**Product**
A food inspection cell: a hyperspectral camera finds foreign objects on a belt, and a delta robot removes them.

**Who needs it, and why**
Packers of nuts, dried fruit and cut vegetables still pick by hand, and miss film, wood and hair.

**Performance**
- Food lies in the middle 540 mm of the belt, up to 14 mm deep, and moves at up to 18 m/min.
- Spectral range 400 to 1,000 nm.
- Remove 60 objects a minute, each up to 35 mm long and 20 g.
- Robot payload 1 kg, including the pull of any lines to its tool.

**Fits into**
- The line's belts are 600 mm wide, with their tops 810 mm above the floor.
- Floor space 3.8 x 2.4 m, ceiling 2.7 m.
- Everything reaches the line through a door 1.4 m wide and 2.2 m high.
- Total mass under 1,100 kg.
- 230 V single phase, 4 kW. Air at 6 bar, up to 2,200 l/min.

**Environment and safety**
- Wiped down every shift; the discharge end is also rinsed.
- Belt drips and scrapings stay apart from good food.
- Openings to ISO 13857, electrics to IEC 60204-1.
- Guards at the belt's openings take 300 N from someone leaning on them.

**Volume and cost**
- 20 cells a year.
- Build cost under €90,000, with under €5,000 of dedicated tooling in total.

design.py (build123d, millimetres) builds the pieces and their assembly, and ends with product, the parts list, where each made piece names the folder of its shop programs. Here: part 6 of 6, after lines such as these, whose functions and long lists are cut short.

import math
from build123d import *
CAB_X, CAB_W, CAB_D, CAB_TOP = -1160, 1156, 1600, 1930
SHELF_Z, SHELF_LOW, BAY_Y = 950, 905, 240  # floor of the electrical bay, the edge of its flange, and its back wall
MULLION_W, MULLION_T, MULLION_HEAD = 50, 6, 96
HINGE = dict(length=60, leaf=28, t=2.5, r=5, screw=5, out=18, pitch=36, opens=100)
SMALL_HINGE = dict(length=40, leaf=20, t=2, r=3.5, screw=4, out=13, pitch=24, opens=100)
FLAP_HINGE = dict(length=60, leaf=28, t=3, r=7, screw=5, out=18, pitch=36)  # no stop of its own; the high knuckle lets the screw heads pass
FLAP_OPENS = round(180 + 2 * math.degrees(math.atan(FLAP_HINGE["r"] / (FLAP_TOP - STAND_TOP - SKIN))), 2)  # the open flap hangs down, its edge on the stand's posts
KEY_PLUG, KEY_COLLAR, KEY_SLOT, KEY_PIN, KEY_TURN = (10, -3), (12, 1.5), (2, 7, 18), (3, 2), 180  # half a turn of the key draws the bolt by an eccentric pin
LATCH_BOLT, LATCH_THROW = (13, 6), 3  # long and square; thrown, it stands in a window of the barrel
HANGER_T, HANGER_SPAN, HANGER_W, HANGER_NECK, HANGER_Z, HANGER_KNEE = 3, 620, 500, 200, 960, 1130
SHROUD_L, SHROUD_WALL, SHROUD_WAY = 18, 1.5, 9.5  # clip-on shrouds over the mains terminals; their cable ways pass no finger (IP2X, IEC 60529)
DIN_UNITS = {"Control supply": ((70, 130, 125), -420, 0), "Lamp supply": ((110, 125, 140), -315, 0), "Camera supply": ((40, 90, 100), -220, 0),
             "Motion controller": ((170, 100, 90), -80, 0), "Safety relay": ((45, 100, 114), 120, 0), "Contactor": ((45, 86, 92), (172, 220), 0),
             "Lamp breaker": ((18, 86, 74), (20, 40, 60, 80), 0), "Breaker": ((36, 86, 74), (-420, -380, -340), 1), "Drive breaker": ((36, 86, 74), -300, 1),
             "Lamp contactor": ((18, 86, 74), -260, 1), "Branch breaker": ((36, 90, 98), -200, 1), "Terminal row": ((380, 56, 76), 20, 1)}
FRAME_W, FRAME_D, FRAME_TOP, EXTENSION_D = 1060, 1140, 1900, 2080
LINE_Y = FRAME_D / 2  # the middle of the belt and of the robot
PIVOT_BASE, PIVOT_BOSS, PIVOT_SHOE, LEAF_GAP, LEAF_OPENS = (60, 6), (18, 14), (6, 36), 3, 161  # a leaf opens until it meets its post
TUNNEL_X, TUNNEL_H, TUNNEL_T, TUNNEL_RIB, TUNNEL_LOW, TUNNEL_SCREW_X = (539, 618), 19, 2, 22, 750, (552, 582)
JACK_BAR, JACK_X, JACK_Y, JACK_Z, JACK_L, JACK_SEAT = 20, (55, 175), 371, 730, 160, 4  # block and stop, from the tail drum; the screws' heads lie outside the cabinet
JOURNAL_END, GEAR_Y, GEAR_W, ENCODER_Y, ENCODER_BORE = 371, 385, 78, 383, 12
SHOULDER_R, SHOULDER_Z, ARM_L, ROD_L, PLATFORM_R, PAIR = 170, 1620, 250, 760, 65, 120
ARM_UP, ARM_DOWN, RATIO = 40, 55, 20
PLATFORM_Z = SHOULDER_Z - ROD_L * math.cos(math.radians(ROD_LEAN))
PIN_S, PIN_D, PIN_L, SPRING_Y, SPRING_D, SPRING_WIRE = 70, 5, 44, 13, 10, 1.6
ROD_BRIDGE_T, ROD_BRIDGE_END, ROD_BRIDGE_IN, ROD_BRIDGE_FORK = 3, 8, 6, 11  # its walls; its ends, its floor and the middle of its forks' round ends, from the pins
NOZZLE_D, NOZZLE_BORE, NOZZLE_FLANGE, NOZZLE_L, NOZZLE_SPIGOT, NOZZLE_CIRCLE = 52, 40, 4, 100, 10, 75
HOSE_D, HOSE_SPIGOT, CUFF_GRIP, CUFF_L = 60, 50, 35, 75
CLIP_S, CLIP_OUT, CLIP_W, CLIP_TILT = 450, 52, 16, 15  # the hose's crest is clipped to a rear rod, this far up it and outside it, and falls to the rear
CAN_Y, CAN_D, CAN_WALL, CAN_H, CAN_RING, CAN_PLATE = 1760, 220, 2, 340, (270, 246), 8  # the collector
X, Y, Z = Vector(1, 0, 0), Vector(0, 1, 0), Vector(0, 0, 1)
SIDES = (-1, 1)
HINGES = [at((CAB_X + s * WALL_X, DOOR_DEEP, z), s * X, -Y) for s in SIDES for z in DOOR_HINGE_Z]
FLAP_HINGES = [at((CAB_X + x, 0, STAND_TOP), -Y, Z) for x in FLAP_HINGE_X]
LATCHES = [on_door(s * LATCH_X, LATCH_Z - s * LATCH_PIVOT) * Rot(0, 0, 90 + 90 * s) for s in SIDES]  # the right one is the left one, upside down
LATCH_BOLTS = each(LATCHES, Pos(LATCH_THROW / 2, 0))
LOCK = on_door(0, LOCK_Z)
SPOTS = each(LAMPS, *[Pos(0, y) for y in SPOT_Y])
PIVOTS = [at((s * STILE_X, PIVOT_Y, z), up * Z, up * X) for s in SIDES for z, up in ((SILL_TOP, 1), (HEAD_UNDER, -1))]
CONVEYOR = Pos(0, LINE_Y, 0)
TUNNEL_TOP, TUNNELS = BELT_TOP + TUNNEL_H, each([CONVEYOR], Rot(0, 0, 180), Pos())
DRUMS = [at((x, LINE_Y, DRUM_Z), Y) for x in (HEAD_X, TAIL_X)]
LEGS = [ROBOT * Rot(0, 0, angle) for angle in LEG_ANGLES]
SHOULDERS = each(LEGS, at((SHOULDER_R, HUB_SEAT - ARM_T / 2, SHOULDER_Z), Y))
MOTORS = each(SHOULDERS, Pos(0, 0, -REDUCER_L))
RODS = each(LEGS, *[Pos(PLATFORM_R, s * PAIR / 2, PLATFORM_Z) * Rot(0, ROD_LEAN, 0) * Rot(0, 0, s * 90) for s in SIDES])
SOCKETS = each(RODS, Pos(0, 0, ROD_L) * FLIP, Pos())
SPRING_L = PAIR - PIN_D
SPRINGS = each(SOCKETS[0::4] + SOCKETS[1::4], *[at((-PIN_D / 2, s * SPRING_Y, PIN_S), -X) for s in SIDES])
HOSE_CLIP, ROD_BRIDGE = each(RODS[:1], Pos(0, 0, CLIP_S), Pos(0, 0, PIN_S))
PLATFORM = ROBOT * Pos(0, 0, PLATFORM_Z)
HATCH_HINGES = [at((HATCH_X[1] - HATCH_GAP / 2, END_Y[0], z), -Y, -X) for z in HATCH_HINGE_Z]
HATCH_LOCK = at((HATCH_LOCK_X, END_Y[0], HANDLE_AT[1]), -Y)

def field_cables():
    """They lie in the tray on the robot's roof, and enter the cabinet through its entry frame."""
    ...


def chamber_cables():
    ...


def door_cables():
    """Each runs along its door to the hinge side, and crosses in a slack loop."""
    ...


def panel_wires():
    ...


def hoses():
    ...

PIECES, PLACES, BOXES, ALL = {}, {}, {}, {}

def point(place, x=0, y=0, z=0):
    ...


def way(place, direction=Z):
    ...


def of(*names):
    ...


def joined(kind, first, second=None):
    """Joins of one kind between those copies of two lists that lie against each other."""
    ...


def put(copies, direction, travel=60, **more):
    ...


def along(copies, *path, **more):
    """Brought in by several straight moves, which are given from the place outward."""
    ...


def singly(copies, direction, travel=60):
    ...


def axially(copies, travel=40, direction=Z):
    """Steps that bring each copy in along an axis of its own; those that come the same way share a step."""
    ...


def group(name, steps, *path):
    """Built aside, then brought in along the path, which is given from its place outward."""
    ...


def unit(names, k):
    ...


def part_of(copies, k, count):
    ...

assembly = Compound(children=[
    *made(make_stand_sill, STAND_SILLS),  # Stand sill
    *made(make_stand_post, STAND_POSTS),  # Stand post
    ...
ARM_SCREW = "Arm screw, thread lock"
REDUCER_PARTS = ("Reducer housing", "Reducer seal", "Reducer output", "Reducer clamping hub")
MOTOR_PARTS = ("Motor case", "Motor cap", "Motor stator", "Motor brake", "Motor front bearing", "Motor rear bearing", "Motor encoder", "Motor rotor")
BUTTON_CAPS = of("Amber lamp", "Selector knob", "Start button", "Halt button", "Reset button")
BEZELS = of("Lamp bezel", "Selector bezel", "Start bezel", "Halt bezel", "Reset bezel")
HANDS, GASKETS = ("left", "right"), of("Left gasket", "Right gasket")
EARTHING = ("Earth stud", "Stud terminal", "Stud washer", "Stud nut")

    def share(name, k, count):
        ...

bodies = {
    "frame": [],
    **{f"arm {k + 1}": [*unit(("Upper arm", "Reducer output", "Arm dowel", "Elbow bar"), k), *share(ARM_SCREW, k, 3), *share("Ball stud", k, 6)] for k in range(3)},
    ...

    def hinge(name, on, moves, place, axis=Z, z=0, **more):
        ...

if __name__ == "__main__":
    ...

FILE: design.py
    # The controller keeps the nozzle in a cylinder 600 across and 100 high, 8 over the belt, for which the shoulders swing from 39 degrees up to 51 down.
    # Outside it, a block stops each arm at 55 down; the platform still reaches the doors if the other two arms are raised over 30, and all three together reach the belt. Only each shoulder's own limits are listed
    # The twelve ball joints are open cups that the rod springs press onto their balls
    # Castors, feet, fans, buttons, isolator, belt take-up, lamp trays and camera height move too, but are not listed
    # A guard lock holds each leaf shut until the robot stands, and a touch latch then throws it ajar; the short push that trips the latch is not in its range
    joints = [
        *[hinge(f"shoulder {k + 1}", "frame", f"arm {k + 1}", SHOULDERS[k], range=[-ARM_UP, ARM_DOWN]) for k in range(3)],
        *[hinge(f"motor {k + 1}", "frame", f"rotor {k + 1}", MOTORS[k]) for k in range(3)],
        *[{"name": f"elbow {k + 1}", "type": "ball", "on": f"arm {k // 2 + 1}", "moves": f"rod {k + 1}", "at": point(rod, z=ROD_L), "axis": way(rod, X), "range": [-40, 40]} for k, rod in enumerate(RODS)],
        {"name": "wrist", "type": "ball", "on": "rod 1", "moves": "platform", "at": point(RODS[0]), "axis": way(RODS[0], X), "range": [-40, 40]},
        hinge("rod bridge", "rod 1", "rod bridge", ROD_BRIDGE, Y, range=[-40, 40]),
        hinge("belt", "frame", "head drum", DRUMS[0]),
        hinge("idler", "frame", "tail drum", DRUMS[1]),
        *[hinge(f"{hand} door", "frame", f"{hand} door", HINGES[3 * k], -Y, HINGE["r"], range=[0, HINGE["opens"]], after={f"{hand} key": KEY_TURN, f"{hand} latch": 90}, holds_by=unit(("Hinge fixed leaf", "Hinge moving leaf"), 3 * k)) for k, hand in enumerate(HANDS)],
        # The electrical bay opens only with a key (IEC 60204-1, 6.2.2 a). Its two latches share one, which is not that of the flap or the hatch.
        *[hinge(f"{hand} latch", f"{hand} door", f"{hand} latch", LATCHES[k], after={f"{hand} key": KEY_TURN}, holds_by=unit(("Latch body", "Latch handle"), k)) for k, hand in enumerate(HANDS)],
        *[hinge(f"{hand} key", f"{hand} latch", f"{hand} key", LATCHES[k], holds_by=unit(("Latch handle", "Latch plug"), k)) for k, hand in enumerate(HANDS)],
        *[{"name": f"{hand} bolt", "type": "slide", "on": f"{hand} latch", "moves": f"{hand} bolt", "at": point(bolt, z=KEY_PLUG[1] - LATCH_BOLT[1] / 2), "axis": way(bolt, -X), "range": [0, LATCH_THROW]} for hand, bolt in zip(HANDS, LATCH_BOLTS)],
        # The flap's weight, 12 N m, is as much as the hinges' friction: it sinks gently until it hangs, and a lean on it only swings it on down.
        hinge("flap", "frame", "flap", FLAP_HINGES[1], -Y, FLAP_HINGE["r"], range=[0, FLAP_OPENS], after={"flap lock": 90}, holds_by="hand"),
        hinge("flap lock", "flap", "flap lock", LOCK, holds_by=["Lock body-1", "Lock plug-1"]),
        *[hinge(f"{hand} leaf", "frame", f"{hand} leaf", PIVOTS[2 * k], SIDES[k] * Z, range=[0, LEAF_OPENS]) for k, hand in enumerate(HANDS)],
        hinge("hatch", "frame", "hatch", HATCH_HINGES[0], -Y, SMALL_HINGE["r"], range=[0, SMALL_HINGE["opens"]], after={"hatch lock": 90}, holds_by=["Hatch fixed leaf-1", "Hatch moving leaf-1"]),
        hinge("hatch lock", "hatch", "hatch lock", HATCH_LOCK, holds_by=["Hatch lock body-1", "Hatch lock plug-1"]),
    ]

    stops = [{"joint": joint, "at": angle, "between": pair} for joint, angle, pair in (
        *[(f"shoulder {k + 1}", ARM_DOWN, unit(("Upper arm", "Arm stop"), k)) for k in range(3)],
        *[(f"{hand} door", 0, [f"{hand.capitalize()} door-1", "Door seal-1"]) for hand in HANDS],
        *[(f"{hand} door", HINGE["opens"], [ALL["Hinge moving leaf"][3 * k], f"{hand.capitalize()} wall-1"]) for k, hand in enumerate(HANDS)],
        ("flap", 0, ["Flap-1", "Partition-1"]), ("flap", FLAP_OPENS, ["Flap-1", "Stand post-1"]),
        *[(f"{hand} leaf", 0, unit(("Strike", "Catch"), k)) for k, hand in enumerate(HANDS)],
        *[(f"{hand} leaf", LEAF_OPENS, unit(("Clear leaf", "Front post"), k)) for k, hand in enumerate(HANDS)],
        ("hatch", 0, ["Hatch-1", "Hatch stop-1"]), ("hatch", SMALL_HINGE["opens"], ["Hatch moving leaf-1", "Box front-1"]))]

    # ------------------------------------------------------------ What holds it together; the welds are TIG, the earth studs and the magnet's stud are shot on

    stand_rails = of("Stand side rail", "Stand dock rail")
    frame_sills, frame_heads, frame_posts = of("Front sill", "Rear sill"), of("Front head", "Rear head"), of("Front post", "Rear post")
    extension, box_walls = of("Collector rail", "Extension rail"), of("Box front", "Box rear")
    joins = [
        *joined("weld", ALL["Stand post"], of("Stand sill", "Stand hinge rail", "Stand rear rail", "Stand bearer") + stand_rails),
        *joined("weld", of("Stand cross rail", "Stand prop"), stand_rails), *joined("weld", ALL["Stand prop"], ALL["Stand bearer"]),
        *joined("weld", ALL["Conveyor bearer"], of("Stand hinge rail", "Stand rear rail")),
        *joined("weld", frame_posts, frame_sills + frame_heads + ALL["Frame rail"][:6]), *joined("weld", ALL["Frame rail"][6:], frame_heads + ALL["Mount plate"]),
        *joined("weld", of("Roof tie", "Floor rail", "Frame dock"), ALL["Frame rail"]),
        *joined("weld", extension, of("Rear post", "Extension end")), *joined("weld", ALL["End cap"], ALL["Extension end"]),
        *joined("weld", ALL["Foot plate"], of("Stand sill", "Extension end") + frame_sills),
        *joined("weld", of("Left wall", "Right wall"), of("Floor", "Roof", "Partition")), *joined("weld", ALL["Plate boss"], ALL["Partition"]),
        *joined("weld", ALL["Roof rib"], of("Roof", "Partition")), *[[*pair, "weld"] for pair in zip(ALL["Earth stud"], of("Left door", "Right door", "Left wall", "Right wall") + ["Rear post-2"])],
        ["Magnet stud-1", "Flap-1", "weld"],
        # The rivet bushes are pressed in, and their shanks riveted over flush; only the press is listed
        *joined("press", of("Wall nut", "Cover nut", "Fitting nut", "Lens lid nut"), of("Left wall", "Right wall")), *joined("press", ALL["Shelf nut"], ALL["Partition"]),
        *joined("press", of("Door nut", "Panel nut"), of("Left door", "Right door", "Flap")), *joined("press", ALL["Bed nut"], of("Long bed", "Short bed")),
        *joined("press", ALL["Fan nut"], ALL["Lamp housing"]), *joined("press", ALL["Bridge nut"], ALL["Camera bridge"]), *joined("press", ALL["Box nut"], ALL["Box front"]), *joined("press", ALL["Hatch nut"], ALL["Hatch"]),
        *joined("crimp", of("Hinge rail nut", "Bearer nut"), of("Stand hinge rail", "Stand bearer", "Conveyor bearer")), *joined("crimp", ALL["Frame nut"], frame_posts + frame_heads + ALL["Front sill"]),
        *joined("crimp", of("Collector nut", "Trestle nut", "Rib nut"), of("Collector rail", "Trestle beam", "Trestle brace", "Roof rib")),
        *joined("glue", ALL["Door seal"], ALL["Mullion"]), *[[*pair, "glue"] for pair in zip(GASKETS, of("Left door", "Right door"))], ["Mount grommet-1", "Mount plate-1", "press"], *joined("snap", ALL["Slot grommet"], ALL["Partition"]),
        *joined("weld", ALL["Lamp end"], ALL["Lamp housing"]), *joined("glue", ALL["Lamp window"], ALL["Lamp end"][1::2]), *[[*unit(("Halogen spot", "Spot holder"), k), "clamp"] for k in range(len(SPOTS))],
        *joined("weld", ALL["Cable rung"], of("Roof rib", "Left wall", "Right wall")), *joined("weld", ALL["Cable saddle"], of("Left wall", "Rear cover", "Rear post")), *joined("weld", ALL["Reference peg"], ALL["Floor"]),
        *joined("press", ALL["Service nut"], ALL["Rear cover"]), *joined("press", ALL["Cable tray nut"], ALL["Cable tray"]), ["White reference-1", "Floor-1", "rests"],
        *joined("snap", of(*DIN_UNITS), ALL["Din rail"]), *joined("clamp", of("Strike", "Lock actuator"), ALL["Clear leaf"]),
        *joined("weld", ALL["Trestle leg"], of("Trestle beam", "Trestle brace", "Leg cap", "Leg plate")), *joined("weld", ALL["Cart dock"], ALL["Box left"]),
        *joined("weld", ALL["Jack block"], ALL["Tail plate"]), *joined("weld", ALL["Jack stop"], ALL["Long rail"]), *joined("weld", ALL["Drum end"], of("Drum shell", "Drive shaft", "Tail shaft")),
        ["Gearmotor output-1", "Drive shaft-1", "clamp"], ["Torque bush-1", "Torque arm-1", "press"], ["Hose clip-1", "Rod tube-1", "clamp"],
        # Dowels (m6 in H7) are driven in, but drawn at their nominal sizes
        *joined("press", ALL["Bracket dowel"], ALL["Drive bracket"]),
        *[[*unit(pair, k), kind] for k in range(3) for *pair, kind in (("Reducer clamping hub", "Motor rotor", "clamp"), ("Arm dowel", "Upper arm", "press"), ("Elbow bar", "Upper arm", "glue"))],
        *[[socket, ALL["Rod tube"][k // 2], "glue"] for k, socket in enumerate(ALL["Rod socket"])],
        *[[*unit((name, "Rod socket"), k), kind] for name, kind in (("Ball cup", "press"), ("Spring pin", "glue")) for k in range(12)],
        *joined("clamp", ALL["Hose cuff"], of("Venturi body", "Suction elbow")), *joined("weld", ALL["Suction elbow"], of("Pipe flange", "Collector lid")),
        *joined("weld", ALL["Collector can"], of("Collector base", "Collector rim")), ["Collector pot-1", "Collector base-1", "rests"],
        *joined("weld", ALL["Cart long rail"], of("Cart short rail", "Castor pad", "Deck")), *joined("weld", box_walls, of("Deck", "Box left", "Box right", "Discharge slide", "Hood side", "Hatch stop")),
        ["Box right-1", "Deck-1", "weld"], ["Chute-1", "Box front-1", "weld"], ["Chute-1", "Box rear-1", "weld"], *joined("weld", ALL["Hood"], ALL["Hood side"]),
    ]

    # ------------------------------------------------------------ Order of assembly

    def castors(first, last):
        steps = [step for k in range(first, last) for step in put(unit(("Castor fork", "Castor wheel"), k), -Z, 30)]
        return steps + axially(ALL["Castor screw"][4 * first:4 * last], 15) + put(ALL["Levelling foot"][first:last], -Z)

    stand = [*put("Stand sill-1", Z), *put("Stand post-1", -X, 100), *put("Stand post-2", X, 100), *put("Stand hinge rail-1", Z, 100), *put(stand_rails, Y),
             *put(ALL["Stand cross rail"], Z, 100), *put(ALL["Stand prop"], Z), *put(of("Stand bearer", "Conveyor bearer"), Z, 100),
             *singly(["Stand sill-2", "Stand post-3", "Stand post-4", "Stand rear rail-1"], Y, 100), *put(ALL["Foot plate"][:4], -Z), *axially(of("Hinge rail nut", "Bearer nut")), *castors(0, 4)]

    def wall(k):
        return [*put(f"{HANDS[k].capitalize()} wall-1", Z), *axially(share("Wall nut", k, 2) + (ALL["Fitting nut"][:7], ALL["Fitting nut"][7:])[k] + [ALL["Earth stud"][2 + k]], 60),
                *along(share("Cover nut", k, 2), -Y * 10, X * -60 * SIDES[k])]

    partition = [*put("Partition-1", Z), *axially(of("Plate boss", "Shelf nut"), 60)]
    roof = [*put("Roof-1", Z), *put(ALL["Roof rib"], -Z), *axially(ALL["Rib nut"])]
    shell = [*put("Floor-1", Z), *put(ALL["Reference peg"], Z), *group("left wall", wall(0) + axially(ALL["Cable saddle"][:3] + ALL["Lens lid nut"]), Z * 60), *group("partition", partition, X * 60), *group("right wall", wall(1), X * 60), *group("roof", roof, Z * 60),
             *[step for k, s in enumerate(SIDES) for step in along(share("Cable rung", k, 2), -Z * 60, X * -40 * s, Y * CAB_D)]]

    def lamp(k):
        ends, fans = share("Lamp end", k, 2), share("Lamp fan", k, 2)
        return [*put(ALL["Lamp housing"][k], Z), *axially(share("Fan nut", k, 2), 100), *axially(ends), *put(ALL["Lamp window"][k], Y, HANGER_SPAN + 20), *axially(fans), *axially(share("Fan screw", k, 2) + [ALL["Lamp cut-out"][k]])]

    def lamp_tray(k):
        steps = [*put(ALL["Lamp tray"][k], Z), *axially(share("Spot holder", k, 2), 60, -Z), *axially(share("Holder nut", k, 2)), *axially(share("Halogen spot", k, 2), 60, -Z)]
        return group(f"{HANDS[k]} lamp tray", steps, Y * (HANGER_SPAN + 20))

    bridge = put("Camera bridge-1", Z) + [step for k, s in enumerate(SIDES) for step in along(share("Bridge nut", k, 2), Y * -10 * s, -X * 60)]
    optics = [*put("Lamp hanger-1", Z), *group("bridge", bridge, Y * 60), *put(of("Camera", "Camera lens"), X), *axially(ALL["Camera screw"]),
              *group("left lamp", lamp(0), Y * 60), *group("right lamp", lamp(1), Y * 60), *put("Lamp hanger-2", Y), *axially(of("Bridge screw", "Lamp screw")),
              *lamp_tray(0), *lamp_tray(1), *axially(of("Tray knob", "Lamp socket")), *put(ALL["Socket nut"], -Y, 30)]
    backplate = [*put("Backplate-1", Z), *axially(of("Din rail", "Din screw", "Wiring duct", "Duct screw", "Servo drive", "Inverter", "Computer", "Line filter", "Unit screw", "Filter shroud")),
                 *axially(of(*DIN_UNITS, "Standoff", "Interface board", "Board screw", "Earth terminal", "Earth washer", "Earth screw", "Duct cover"))]

    def hinges(k, moving, fixed, direction):
        return [step for pair in zip(moving, fixed) for step in put(list(pair), direction)] + axially(share("Hinge door screw", k, 3))

    def dressed_door(k):
        return [*put(f"{HANDS[k].capitalize()} door-1", Z), *along(share("Door nut", k, 3), X * -10 * SIDES[k], Y * 60),
                *axially(unit(EARTHING, k)), *axially(share("Filter fan", k, 2), 80), *axially(share("Vent screw", k, 2)), *put(unit(("Latch body", "Latch handle", "Latch plug", "Latch bolt"), k), -Y),
                *axially(share("Latch screw", k, 2)), *put(ALL["Latch cam"][k], Y), *put(ALL["Cam screw"][k], Y), *hinges(k, share("Hinge moving leaf", k, 2), share("Hinge fixed leaf", k, 2), SIDES[k] * X), *put(GASKETS[k], Y)]

    controls = [*put(of("Screen case", "Screen glass"), -Y), *axially(of("Screen screw", "Panel nut", "Button plate", "Panel screw", "Usb socket")), *[step for pair in zip(BEZELS, BUTTON_CAPS) for step in put(list(pair), -Y)],
                *put(of("Emergency stop collar", "Emergency stop head"), -Y), *put(of("Contact block", "Emergency stop contacts"), Y)]
    flap = [*put("Flap-1", Z), *axially(of("Magnet stud", "Flap magnet") + share("Door nut", 2, 3)), *axially(of("Recessed pull", "Pull screw")),
            *put(of("Lock body", "Lock plug"), -Y), *put("Lock nut-1", Y), *hinges(2, ALL["Flap moving leaf"], ALL["Flap fixed leaf"], -Y)]
    cabinet = [*group("shell", shell, Z * 60), *axially(ALL["Floor screw"] + unit(EARTHING[1:], 2) + unit(EARTHING[1:], 3)), *put(ALL["Slot grommet"], -Y, 20), *group("optics", optics, -Z * 40, Y * 1400),
               *along(ALL["Hanger screw"][:2], -Z * 300, Y * 100, -Z * 900, X * 700), *along(ALL["Hanger screw"][2:], -Z * 300, -Y * 100, -Z * 900, X * 700),
               *group("backplate", backplate, -Y * 300), *axially(ALL["Plate screw"]), *put(of("Tower pole", "Green tier", "Amber tier", "Red tier"), Z), *along("Tower nut-1", -Z * 60, -Y * 300),
               *axially(of("Lens lid", "Lens lid knob", "Isolator handle", "Mains inlet", "Inlet screw", "Cable entry", "Entry screw", "Layer gate", "Curtain", "Curtain bar", "Curtain screw")), *along("Isolator switch-1", X * 40, -Y * 300),
               *[step for copy, s in zip(ALL["Isolator shroud"], SIDES) for step in along(copy, -s * Z * SHROUD_L, X * 40, -Y * 300)],
               *group("flap switch", put("Flap switch-1", Z) + put("Switch nut-1", -Y), -Y * 80), *along("Switch nut-2", Y * 40, -X * 60, -Y * 150),
               *along("Shelf gland-1", Z * 30, -X * 40, -Y * 220), *along("Gland nut-1", -Z * 110, -X * 60, -Y * 220),
               *put("Mullion-1", -Y, 120, turn={"at": [CAB_X + MULLION_W / 2, 0, SHELF_Z], "axis": list(Y), "angle": 25}),
               *axially(ALL["Mullion screw"]), *along(ALL["Shelf screw"], Z * 30, X * 80, -Y * 150), *put("Door seal-1", -Y),
               *group("left door", dressed_door(0), -X * 20, -Y * 120), *group("right door", dressed_door(1) + controls, X * 20, -Y * 120), *axially(ALL["Hinge frame screw"])]

    # Every screw of the robot, the ball studs (5 N m) and the grub screws go in with medium thread locker.
    def drive(k):
        axis = Vector(way(SHOULDERS[k]))
        arm = [*put(ALL["Upper arm"][k], Z), *put(ALL["Arm dowel"][k], -axis, 20), *put(ALL["Elbow bar"][k], axis, 80), *axially(share("Ball stud", k, 6))]
        return [*put(ALL["Drive bracket"][k], Z), *put(share("Bracket dowel", k, 3), Z, 20), *put(ALL["Arm stop"][k], axis), *axially(share("Arm stop screw", k, 3), 60), *put(unit(REDUCER_PARTS, k) + share("Reducer bearing", k, 3), -axis), *axially(share("Reducer screw", k, 3)),
                *put(unit(MOTOR_PARTS, k), -axis), *axially(share("Motor screw", k, 3) + unit(("Hub screw", "Reducer plug"), k), 60), *group(f"upper arm {k + 1}", arm, axis * 30), *axially(share(ARM_SCREW, k, 3))]

    def socket(n):
        bridge = axially(ALL["Rod bridge"], 30, -X) if n == 1 else []
        return put(ALL["Rod socket"][n], Z) + axially([ALL["Ball cup"][n]], 20, -Z) + bridge + axially([ALL["Spring pin"][n]], 50)

    def rod(k):
        sockets = [step for n in (2 * k, 2 * k + 1) for step in group(f"socket {n + 1}", socket(n), Vector(way(SOCKETS[n])) * -40)]
        return group(f"rod {k + 1}", put(ALL["Rod tube"][k], Z) + axially(ALL["Hose clip"][k:k + 1], ROD_L - CLIP_S) + sockets, Vector(way(RODS[k], X)) * 12)

    def leaf(k):
        pivots = [*put(unit(("Pivot base", "Pivot shoe"), 2 * k), Y), *put(unit(("Pivot base", "Pivot shoe"), 2 * k + 1) + [ALL["Pivot shim"][k]], Y)]
        return [*put(ALL["Leaf stile"][k], Z), *put(ALL["Clear leaf"][k], Y), *axially(share("Leaf screw", k, 2)), *pivots, *axially(share("Shoe screw", k, 2)), *axially(unit(("Strike", "Lock actuator"), k), 30, -Z)]

    nozzle = [*put("Platform-1", Z), *axially(ALL["Ball stud"][6:]), *put("Venturi body-1", -Z, 80), *group("nozzle", put("Nozzle-1", Z) + put("Nozzle seal-1", Z, 30), -Z * 50),
              *axially(ALL["Nozzle screw"], 60), *axially(ALL["Air elbow"], 20), *put("Hose cuff-1", Z)]
    robot = [*put("Robot base-1", Z), *[step for k in range(3) for step in group(f"drive {k + 1}", drive(k), -Z * 30)], *axially(ALL["Base screw"]), *put("Tie plate-1", -Z), *axially(ALL["Tie plate screw"]),
             *rod(0), *group("platform", nozzle, Vector(way(RODS[0], -X)) * 12), *[step for k in range(1, 6) for step in rod(k)], *axially(ALL["Rod spring"], 40, -Y)]
    rear_pane = [*put("Rear pane-1", Z), *put(ALL["Stile"], -Y), *axially(ALL["Stile screw"]), *group("suction pipe", put("Suction elbow-1", Z) + put("Pipe flange-1", Y, 120), -Y * 140), *axially(ALL["Pipe screw"] + ALL["Hose cuff"][1:3], 50)]
    robot_frame = [*put("Front sill-1", Z), *put("Front post-1", -X, 100), *put("Front post-2", X, 100), *put("Front head-1", Z, 100), *put(ALL["Frame rail"], Y), *put(of("Roof tie", "Floor rail"), Z, 100),
                   *singly(of("Rear sill", "Rear post", "Rear head"), Y, 100), *put(extension, Y), *put("Extension end-1", Y), *axially(of("End cap", "Frame dock")), *put("Mount plate-1", -Z), *put(ALL["Foot plate"][4:], -Z), *castors(4, 10),
                   *axially(of("Frame nut", "Collector nut") + unit(EARTHING, 4) + ALL["Cable saddle"][7:], 20), *put("Mount grommet-1", Z, 120),
                   *group("robot", robot, -Z * 40, -Y * 1100), *axially(ALL["Mount screw"], 50), *put(of("Catch", "Safety catch"), -Y, 80), *axially(ALL["Catch screw"]),
                   *group("left leaf", leaf(0), -Y * 100), *group("right leaf", leaf(1), -Y * 100), *axially(ALL["Pivot screw"]), *group("rear pane", rear_pane, Y * 220)]
    side_panes = [step for k, s in enumerate(SIDES) for step in along(ALL["Lower side pane"][k], X * 20 * s, -Y * FRAME_D) + along(ALL["Side pane"][k], X * 20 * s, Z * 1300)]
    roof_pane = [*put("Roof pane-1", Z), *group("cable tray", put("Cable tray-1", Z) + axially(ALL["Cable tray nut"]), Z * 60), *axially(of("Roof entry", "Roof entry screw", "Cable tray screw"))]
    infeed_tunnel, outfeed_tunnel = (put(ALL["Guard tunnel"][k], Z, 120) + axially(share("Tunnel screw", k, 2), 25) for k in range(2))

    # The first belt goes on endless, before the front rail; a later one is drawn in open and spliced in place.
    def drum(k):
        return put(ALL["Drum shell"][k], Z) + axially(share("Drum end", k, 2)) + put(of("Drive shaft", "Tail shaft")[k], Y, 2 * JOURNAL_END)

    def conveyor_side(k):
        out, guards = SIDES[k] * Y, of("Head nip guard", "Tail nip guard")
        bearings = [step for n in (k, k + 2) for step in put(unit(("Bearing housing", "Bearing outer ring", "Bearing inner ring"), n), out, 160) + axially(share("Bearing screw", n, 4)) + axially([ALL["Grub screw"][n]], 10)]
        head = [*put(ALL["Head plate"][k], Z), *put(guards[k], -out), *axially(ALL["Nip screw"][3 * k:3 * k + 3])]
        tail = [*put(ALL["Tail plate"][k], Z), *put(ALL["Jack block"][k], out), *put(guards[k + 2], -out), *axially([ALL["Nip screw"][6 + k]]),
                *put(ALL["Nip filler"][k], -out), *axially(share("Filler screw", k, 2))]
        jack = group(f"take-up {k + 1}", put(ALL["Take-up screw"][k], Z) + put(ALL["Take-up nut"][k], X, JACK_L), -X * JACK_L)
        return [*put(ALL["Short rail"][k], out), *put(ALL["Splice plate"][k], out), *group(f"head plate {k + 1}", head, out * 160), *group(f"tail plate {k + 1}", tail, out * 160),
                *axially(share("Splice screw", k, 2) + share("Tail bush", k, 2) + share("Tail screw", k, 2) + ALL["Head screw"][4 * k:4 * k + 4])], bearings + jack

    def bed(k):
        nuts = [step for side, s in enumerate(SIDES) for step in along(part_of(share("Bed nut", side, 2), k, 3), Y * -10 * s, -Z * 60)]
        return group(f"bed {k + 1}", put(of("Long bed", "Short bed")[k], Z) + nuts, -Y * 60)

    rails = [put(ALL["Long rail"][k], Z) + put(ALL["Jack stop"][k], SIDES[k] * Y) for k in range(2)]
    (front_side, front_bearings), (rear_side, rear_bearings) = conveyor_side(0), conveyor_side(1)
    gearmotor = [*put(of("Gearmotor", "Gearmotor output"), Z), *put("Torque arm-1", -Y), *axially(ALL["Torque screw"]), *put(of("Torque bush", "Torque bush core"), -Y)]
    conveyor = [*rails[1], *rear_side, *bed(0), *bed(1), *bed(2), *put(ALL["Cross tie"], -Y), *axially(share("Bed screw", 1, 2) + ALL["Tie screw"][2:]),
                *group("head drum", drum(0), -Y * 180), *group("tail drum", drum(1), -Y * 120), *rear_bearings, *put("Belt-1", -Y, 700),
                *group("front rail", rails[0], -Y * 60), *front_side, *axially(share("Bed screw", 0, 2) + ALL["Tie screw"][:2] + ALL["Rail knob"]), *front_bearings,
                *group("scraper", put("Scraper bar-1", Z) + axially(of("Scraper blade", "Blade screw")), -Z * 60), *axially(ALL["Scraper screw"]),
                *axially(ALL["Torque sleeve"], 20), *group("gearmotor", gearmotor, Y * 140), *axially(["Drum clamp screw-1", "Grub screw-5"]), *axially(ALL["Torque post screw"], 70)]
    trestle = [*put("Trestle leg-1", Z), *put(of("Trestle beam", "Trestle brace"), Y), *put("Trestle leg-2", Y), *put(ALL["Leg cap"], Z), *put(ALL["Leg plate"], -Z), *put(ALL["Levelling foot"][10:], -Z), *axially(ALL["Trestle nut"])]

    can = [*put("Collector base-1", Z), *singly(of("Collector can", "Collector rim", "Air set"), Z), *put("Collector pot-1", Z, CAN_H + 20), *axially(ALL["Air set screw"])]
    lid = [*put("Collector lid-1", Z), *put("Suction elbow-2", Z), *put("Exhaust filter-1", Z), *put("Filter nut-1", -Z)]
    hatch = [*put("Hatch-1", Z), *axially(of("Hatch nut", "Hatch handle", "Handle screw")), *put(of("Hatch lock body", "Hatch lock plug"), -Y), *put("Hatch lock nut-1", Y),
             *[step for k in range(2) for step in put(unit(("Hatch moving leaf", "Hatch fixed leaf"), k), -Y)], *axially(ALL["Hatch door screw"])]
    cart = [*put("Cart long rail-1", Z), *put(ALL["Cart short rail"], Z), *put("Cart long rail-2", Z), *put(ALL["Castor pad"], -Z), *put("Deck-1", Z), *put("Box rear-1", Z), *put(of("Box left", "Box right"), -Y), *put(ALL["Cart dock"], -X), *put("Chute-1", -Y),
            *group("box front", put("Box front-1", Z) + put(of("Hatch stop", "Box nut"), Y), -Y * 260), *put("Discharge slide-1", X, 200), *put("Hood side-1", -Y), *put("Hood side-2", Y), *put("Hood-1", Z, 420),
            *group("hatch", hatch, -Y * 40), *axially(ALL["Hatch frame screw"]), *[step for copy in of("Hatch lock cam", "Hatch cam screw") for step in along(copy, Y * 60, Z * 300)],
            *[step for k in range(4) for step in put(unit(("Cart castor fork", "Cart castor wheel"), k), -Z, 30)], *axially(ALL["Cart castor screw"], 15)]

    rear_cover = [*put("Rear cover-1", Z), *axially(ALL["Cable saddle"][3:7] + ALL["Service nut"]), *axially(ALL["Chamber fan"], 80), *axially(of("Chamber fan screw", "Service lid", "Service screw"))]

    # The conveyor goes into the open robot frame, lies on blocks on its side rails, and rolls into the cabinet with it.
    cell = [*robot_frame, *group("conveyor", conveyor, X * 2500), *side_panes, *group("roof pane", roof_pane, Z * 60), *axially(ALL["Pane screw"]), *infeed_tunnel]

    order = [*group("stand", stand, Z * 60), *cabinet, *group("robot frame", cell, X * 1400), *axially(ALL["Link screw"], 110),
             *group("trestle", trestle, X * 500), *axially(ALL["Rail bracket"][:2], 30, Y), *put(ALL["Rail bracket"][2:], Z),
             *along(ALL["Bracket foot screw"][:2], Z * 25, -Y * 400), *along(ALL["Bracket foot screw"][2:4], Z * 25, Y * 800), *axially(ALL["Bracket foot screw"][4:] + ALL["Bracket rail screw"], 25),
             *outfeed_tunnel, *along("White reference-1", Z * 30, -Y * 200), *group("flap", flap, -Y * 80), *axially(ALL["Hinge rail screw"]), *singly(["Lock cam-1", "Cam screw-3"], Y, CAB_D),
             *axially(of("Clamping lever", "Tether sleeve"), 25), *put(of("Belt encoder", "Belt encoder hub"), Y), *axially(["Tether screw-1", "Grub screw-6"], 55),
             *group("rear cover", rear_cover, Y * 80), *axially(ALL["Cover screw"]), *group("collector", can, Z * 60), *axially(of("Collector screw", "Lid gasket")), *group("lid", lid, Z * 60), *axially(ALL["Lid knob"]), *axially(["Hose cuff-4"], 50),
             *group("discharge unit", cart, X * 400), *along(ALL["Dock screw"], Z * 30, X * 55, -Y * 800)]

    # ------------------------------------------------------------ At work

    def shoulders(x, y, lift):
        """The three shoulder angles that set the nozzle so far from its place."""
        angles = {}
        for k, leg in enumerate(LEGS):
            p = (leg.inverse() * Pos(x, LINE_Y + y, PLATFORM_Z + lift)).position + Vector(PLATFORM_R - SHOULDER_R, 0, -SHOULDER_Z)
            reach = (p.length ** 2 + ARM_L ** 2 - ROD_L ** 2) / (2 * ARM_L * math.hypot(p.X, p.Z))
            angles[f"shoulder {k + 1}"] = round(math.degrees(math.atan2(-p.Z, p.X) - math.acos(reach)), 1)
        return angles

    picks = [(-240, -170, 60), (-240, -170, -20), (-200, -170, 70), (210, 180, 70), (210, 180, -20), (240, 180, 60), (-40, -250, 60), (-40, -250, -20), (0, 0, 70), (0, 0, 0)]
    show = [{"move": {**shoulders(*pick), "belt": 230 * (k + 1)}, "seconds": 0.6} for k, pick in enumerate(picks)]

    product = {
        "name": "Food inspection cell with suction delta robot",
        "yearly": 20,
        "pieces": PIECES,
        "bodies": bodies,
        "joins": joins,
        "joints": joints,
        "stops": stops,
        "loops": [*[{"between": [f"rod {k + 1}", "platform"], "type": "ball", "at": point(RODS[k])} for k in range(1, 6)],  # open cups like the wrist, on their studs' axes and with its range
                  *[{"between": ["rod bridge", "rod 2"], "type": "slot", "at": point(ROD_BRIDGE, -PAIR, s * (PIN_L - ROD_BRIDGE_T) / 2), "axis": way(ROD_BRIDGE, Y), "along": way(ROD_BRIDGE, X)} for s in SIDES],  # a slot in each wall
                  *[{"between": [f"{hand} bolt", f"{hand} key"], "type": "slot", "at": point(bolt, z=KEY_PLUG[1] - KEY_PIN[1] / 2), "axis": way(bolt), "along": way(bolt, Y)} for hand, bolt in zip(HANDS, LATCH_BOLTS)]],
        "couples": [*[{"follows": f"motor {k + 1}", "drive": f"shoulder {k + 1}", "ratio": RATIO, "between": unit(("Reducer clamping hub", "Reducer output"), k), "unit": True} for k in range(3)],
                    {"follows": "idler", "drive": "belt", "between": ["Drum shell-2", "Drum shell-1"], "belt": "Belt-1"}],
        "springs": [{"copy": copy, "from": [f"rod {2 * (k % 6 // 2) + 1}", point(place)], "to": [f"rod {2 * (k % 6 // 2) + 2}", point(place, z=SPRING_L)]} for k, (copy, place) in enumerate(zip(ALL["Rod spring"], SPRINGS))],
        "drives": [*[{"joint": f"shoulder {k + 1}", "by": unit(("Motor stator", "Motor rotor"), k), "rated": 45, "peak": 130, "speed": 900, "brake": True} for k in range(3)],
                   {"joint": "belt", "by": ["Gearmotor-1", "Gearmotor output-1"], "rated": 24, "peak": 40, "speed": 420, "brake": False}],
        "tools": [{"on": "Nozzle-1", "at": point(PLATFORM, z=-NOZZLE_L), "payload_kg": 1}],
        # Rails and what they feed, all:
        # 230 V 32 A: inlet, isolator, line filter, three C 6 breakers and the C 16 drive breaker.
        #   Earth: from the inlet to its own screw on the backplate, from the terminals to a stud on each door and on the left wall, and by a strap to the robot frame.
        #   Drive breaker, through both contactors: three servo drives (4.4 A to the motor, 14 A peak) and the belt inverter (2.5 A).
        #   Each servo drive: its motor and 24 V brake by a 9 mm cable (4 x 0.75 + 2 x 0.5 mm2), its absolute encoder by a 6 mm cable. Inverter: the gearmotor by a 9 mm cable.
        # 24 V 20 A, control supply on breaker 1; it carries 12.3 A, in four branches: computer (6.3 A); eight filter fans, the left door's blowing in and the right door's out, and four lamp fans (2 A);
        #   controller, screen, buttons, tower and belt encoder (1.5 A); safety relay with guard locks, flap switch, contactors, brakes and valve (2.5 A).
        #   Interface board: switches the three brakes (0.4 A each) and the air valve (0.2 A), and splits the belt encoder's pulses between controller and camera. The encoder's supply is never cut.
        #   Safety relay: reads the emergency stop, the two guard locks and the flap switch in two channels, and stops in category 1 (IEC 60204-1). Its instant outputs make the controller brake the robot
        #   on its planned path, which never comes nearer than 8 to the belt (0.12 s from full speed at rated torque). After 0.3 s its delayed outputs take the torque off drives and inverter, and drop both contactors,
        #   the board's switched supply and the controller's outputs: the brakes, which the controller has set at standstill, stay set, the valve shuts and the lamps go out. It frees the guard locks 2 s later.
        # 24 V 40 A, lamp supply on breaker 2, behind the lamp contactor: two rows of six halogen spots, in four chains of three, each with 6.25 A on 1.5 mm2 behind its own 10 A breaker.
        #   The controller holds the contactor in only while the belt runs, or for the seconds of a calibration; its coil current goes through both lamps' cut-outs.
        # 12 V 5 A, camera supply on breaker 3: the camera, which has its line trigger from the board and sends its data to the computer.
        # EtherCAT runs from the controller through the drives. Air at 6 bar, 1850 l/min while it picks: air set, blue tube, venturi (3.8 bar at its jet); the hose carries the find to the collector.
        # A cable of several cores is drawn as one line to the edge of its unit; hose and blue tube arc freely on each side of their clip
        "cables": hoses() + field_cables() + chamber_cables() + door_cables() + panel_wires(),
        "order": order,
        "show": show,
        "spec": {"grams": 820000, "volts": 230, "watts": 4000,
                 "loads": [{"on": "Guard tunnel-2", "newtons": 300, "way": [0, 0, -1], "at": point(CONVEYOR, sum(TUNNEL_X) / 2, 0, TUNNEL_TOP + TUNNEL_T)}],  # someone leans on it
                 "flows": [{"of": "air", "bar": 0.1, "in": point(PLATFORM, z=5 - NOZZLE_L), "out": point(PLATFORM, z=HOSE_SPIGOT), "bore": NOZZLE_BORE - 2}]},
    }
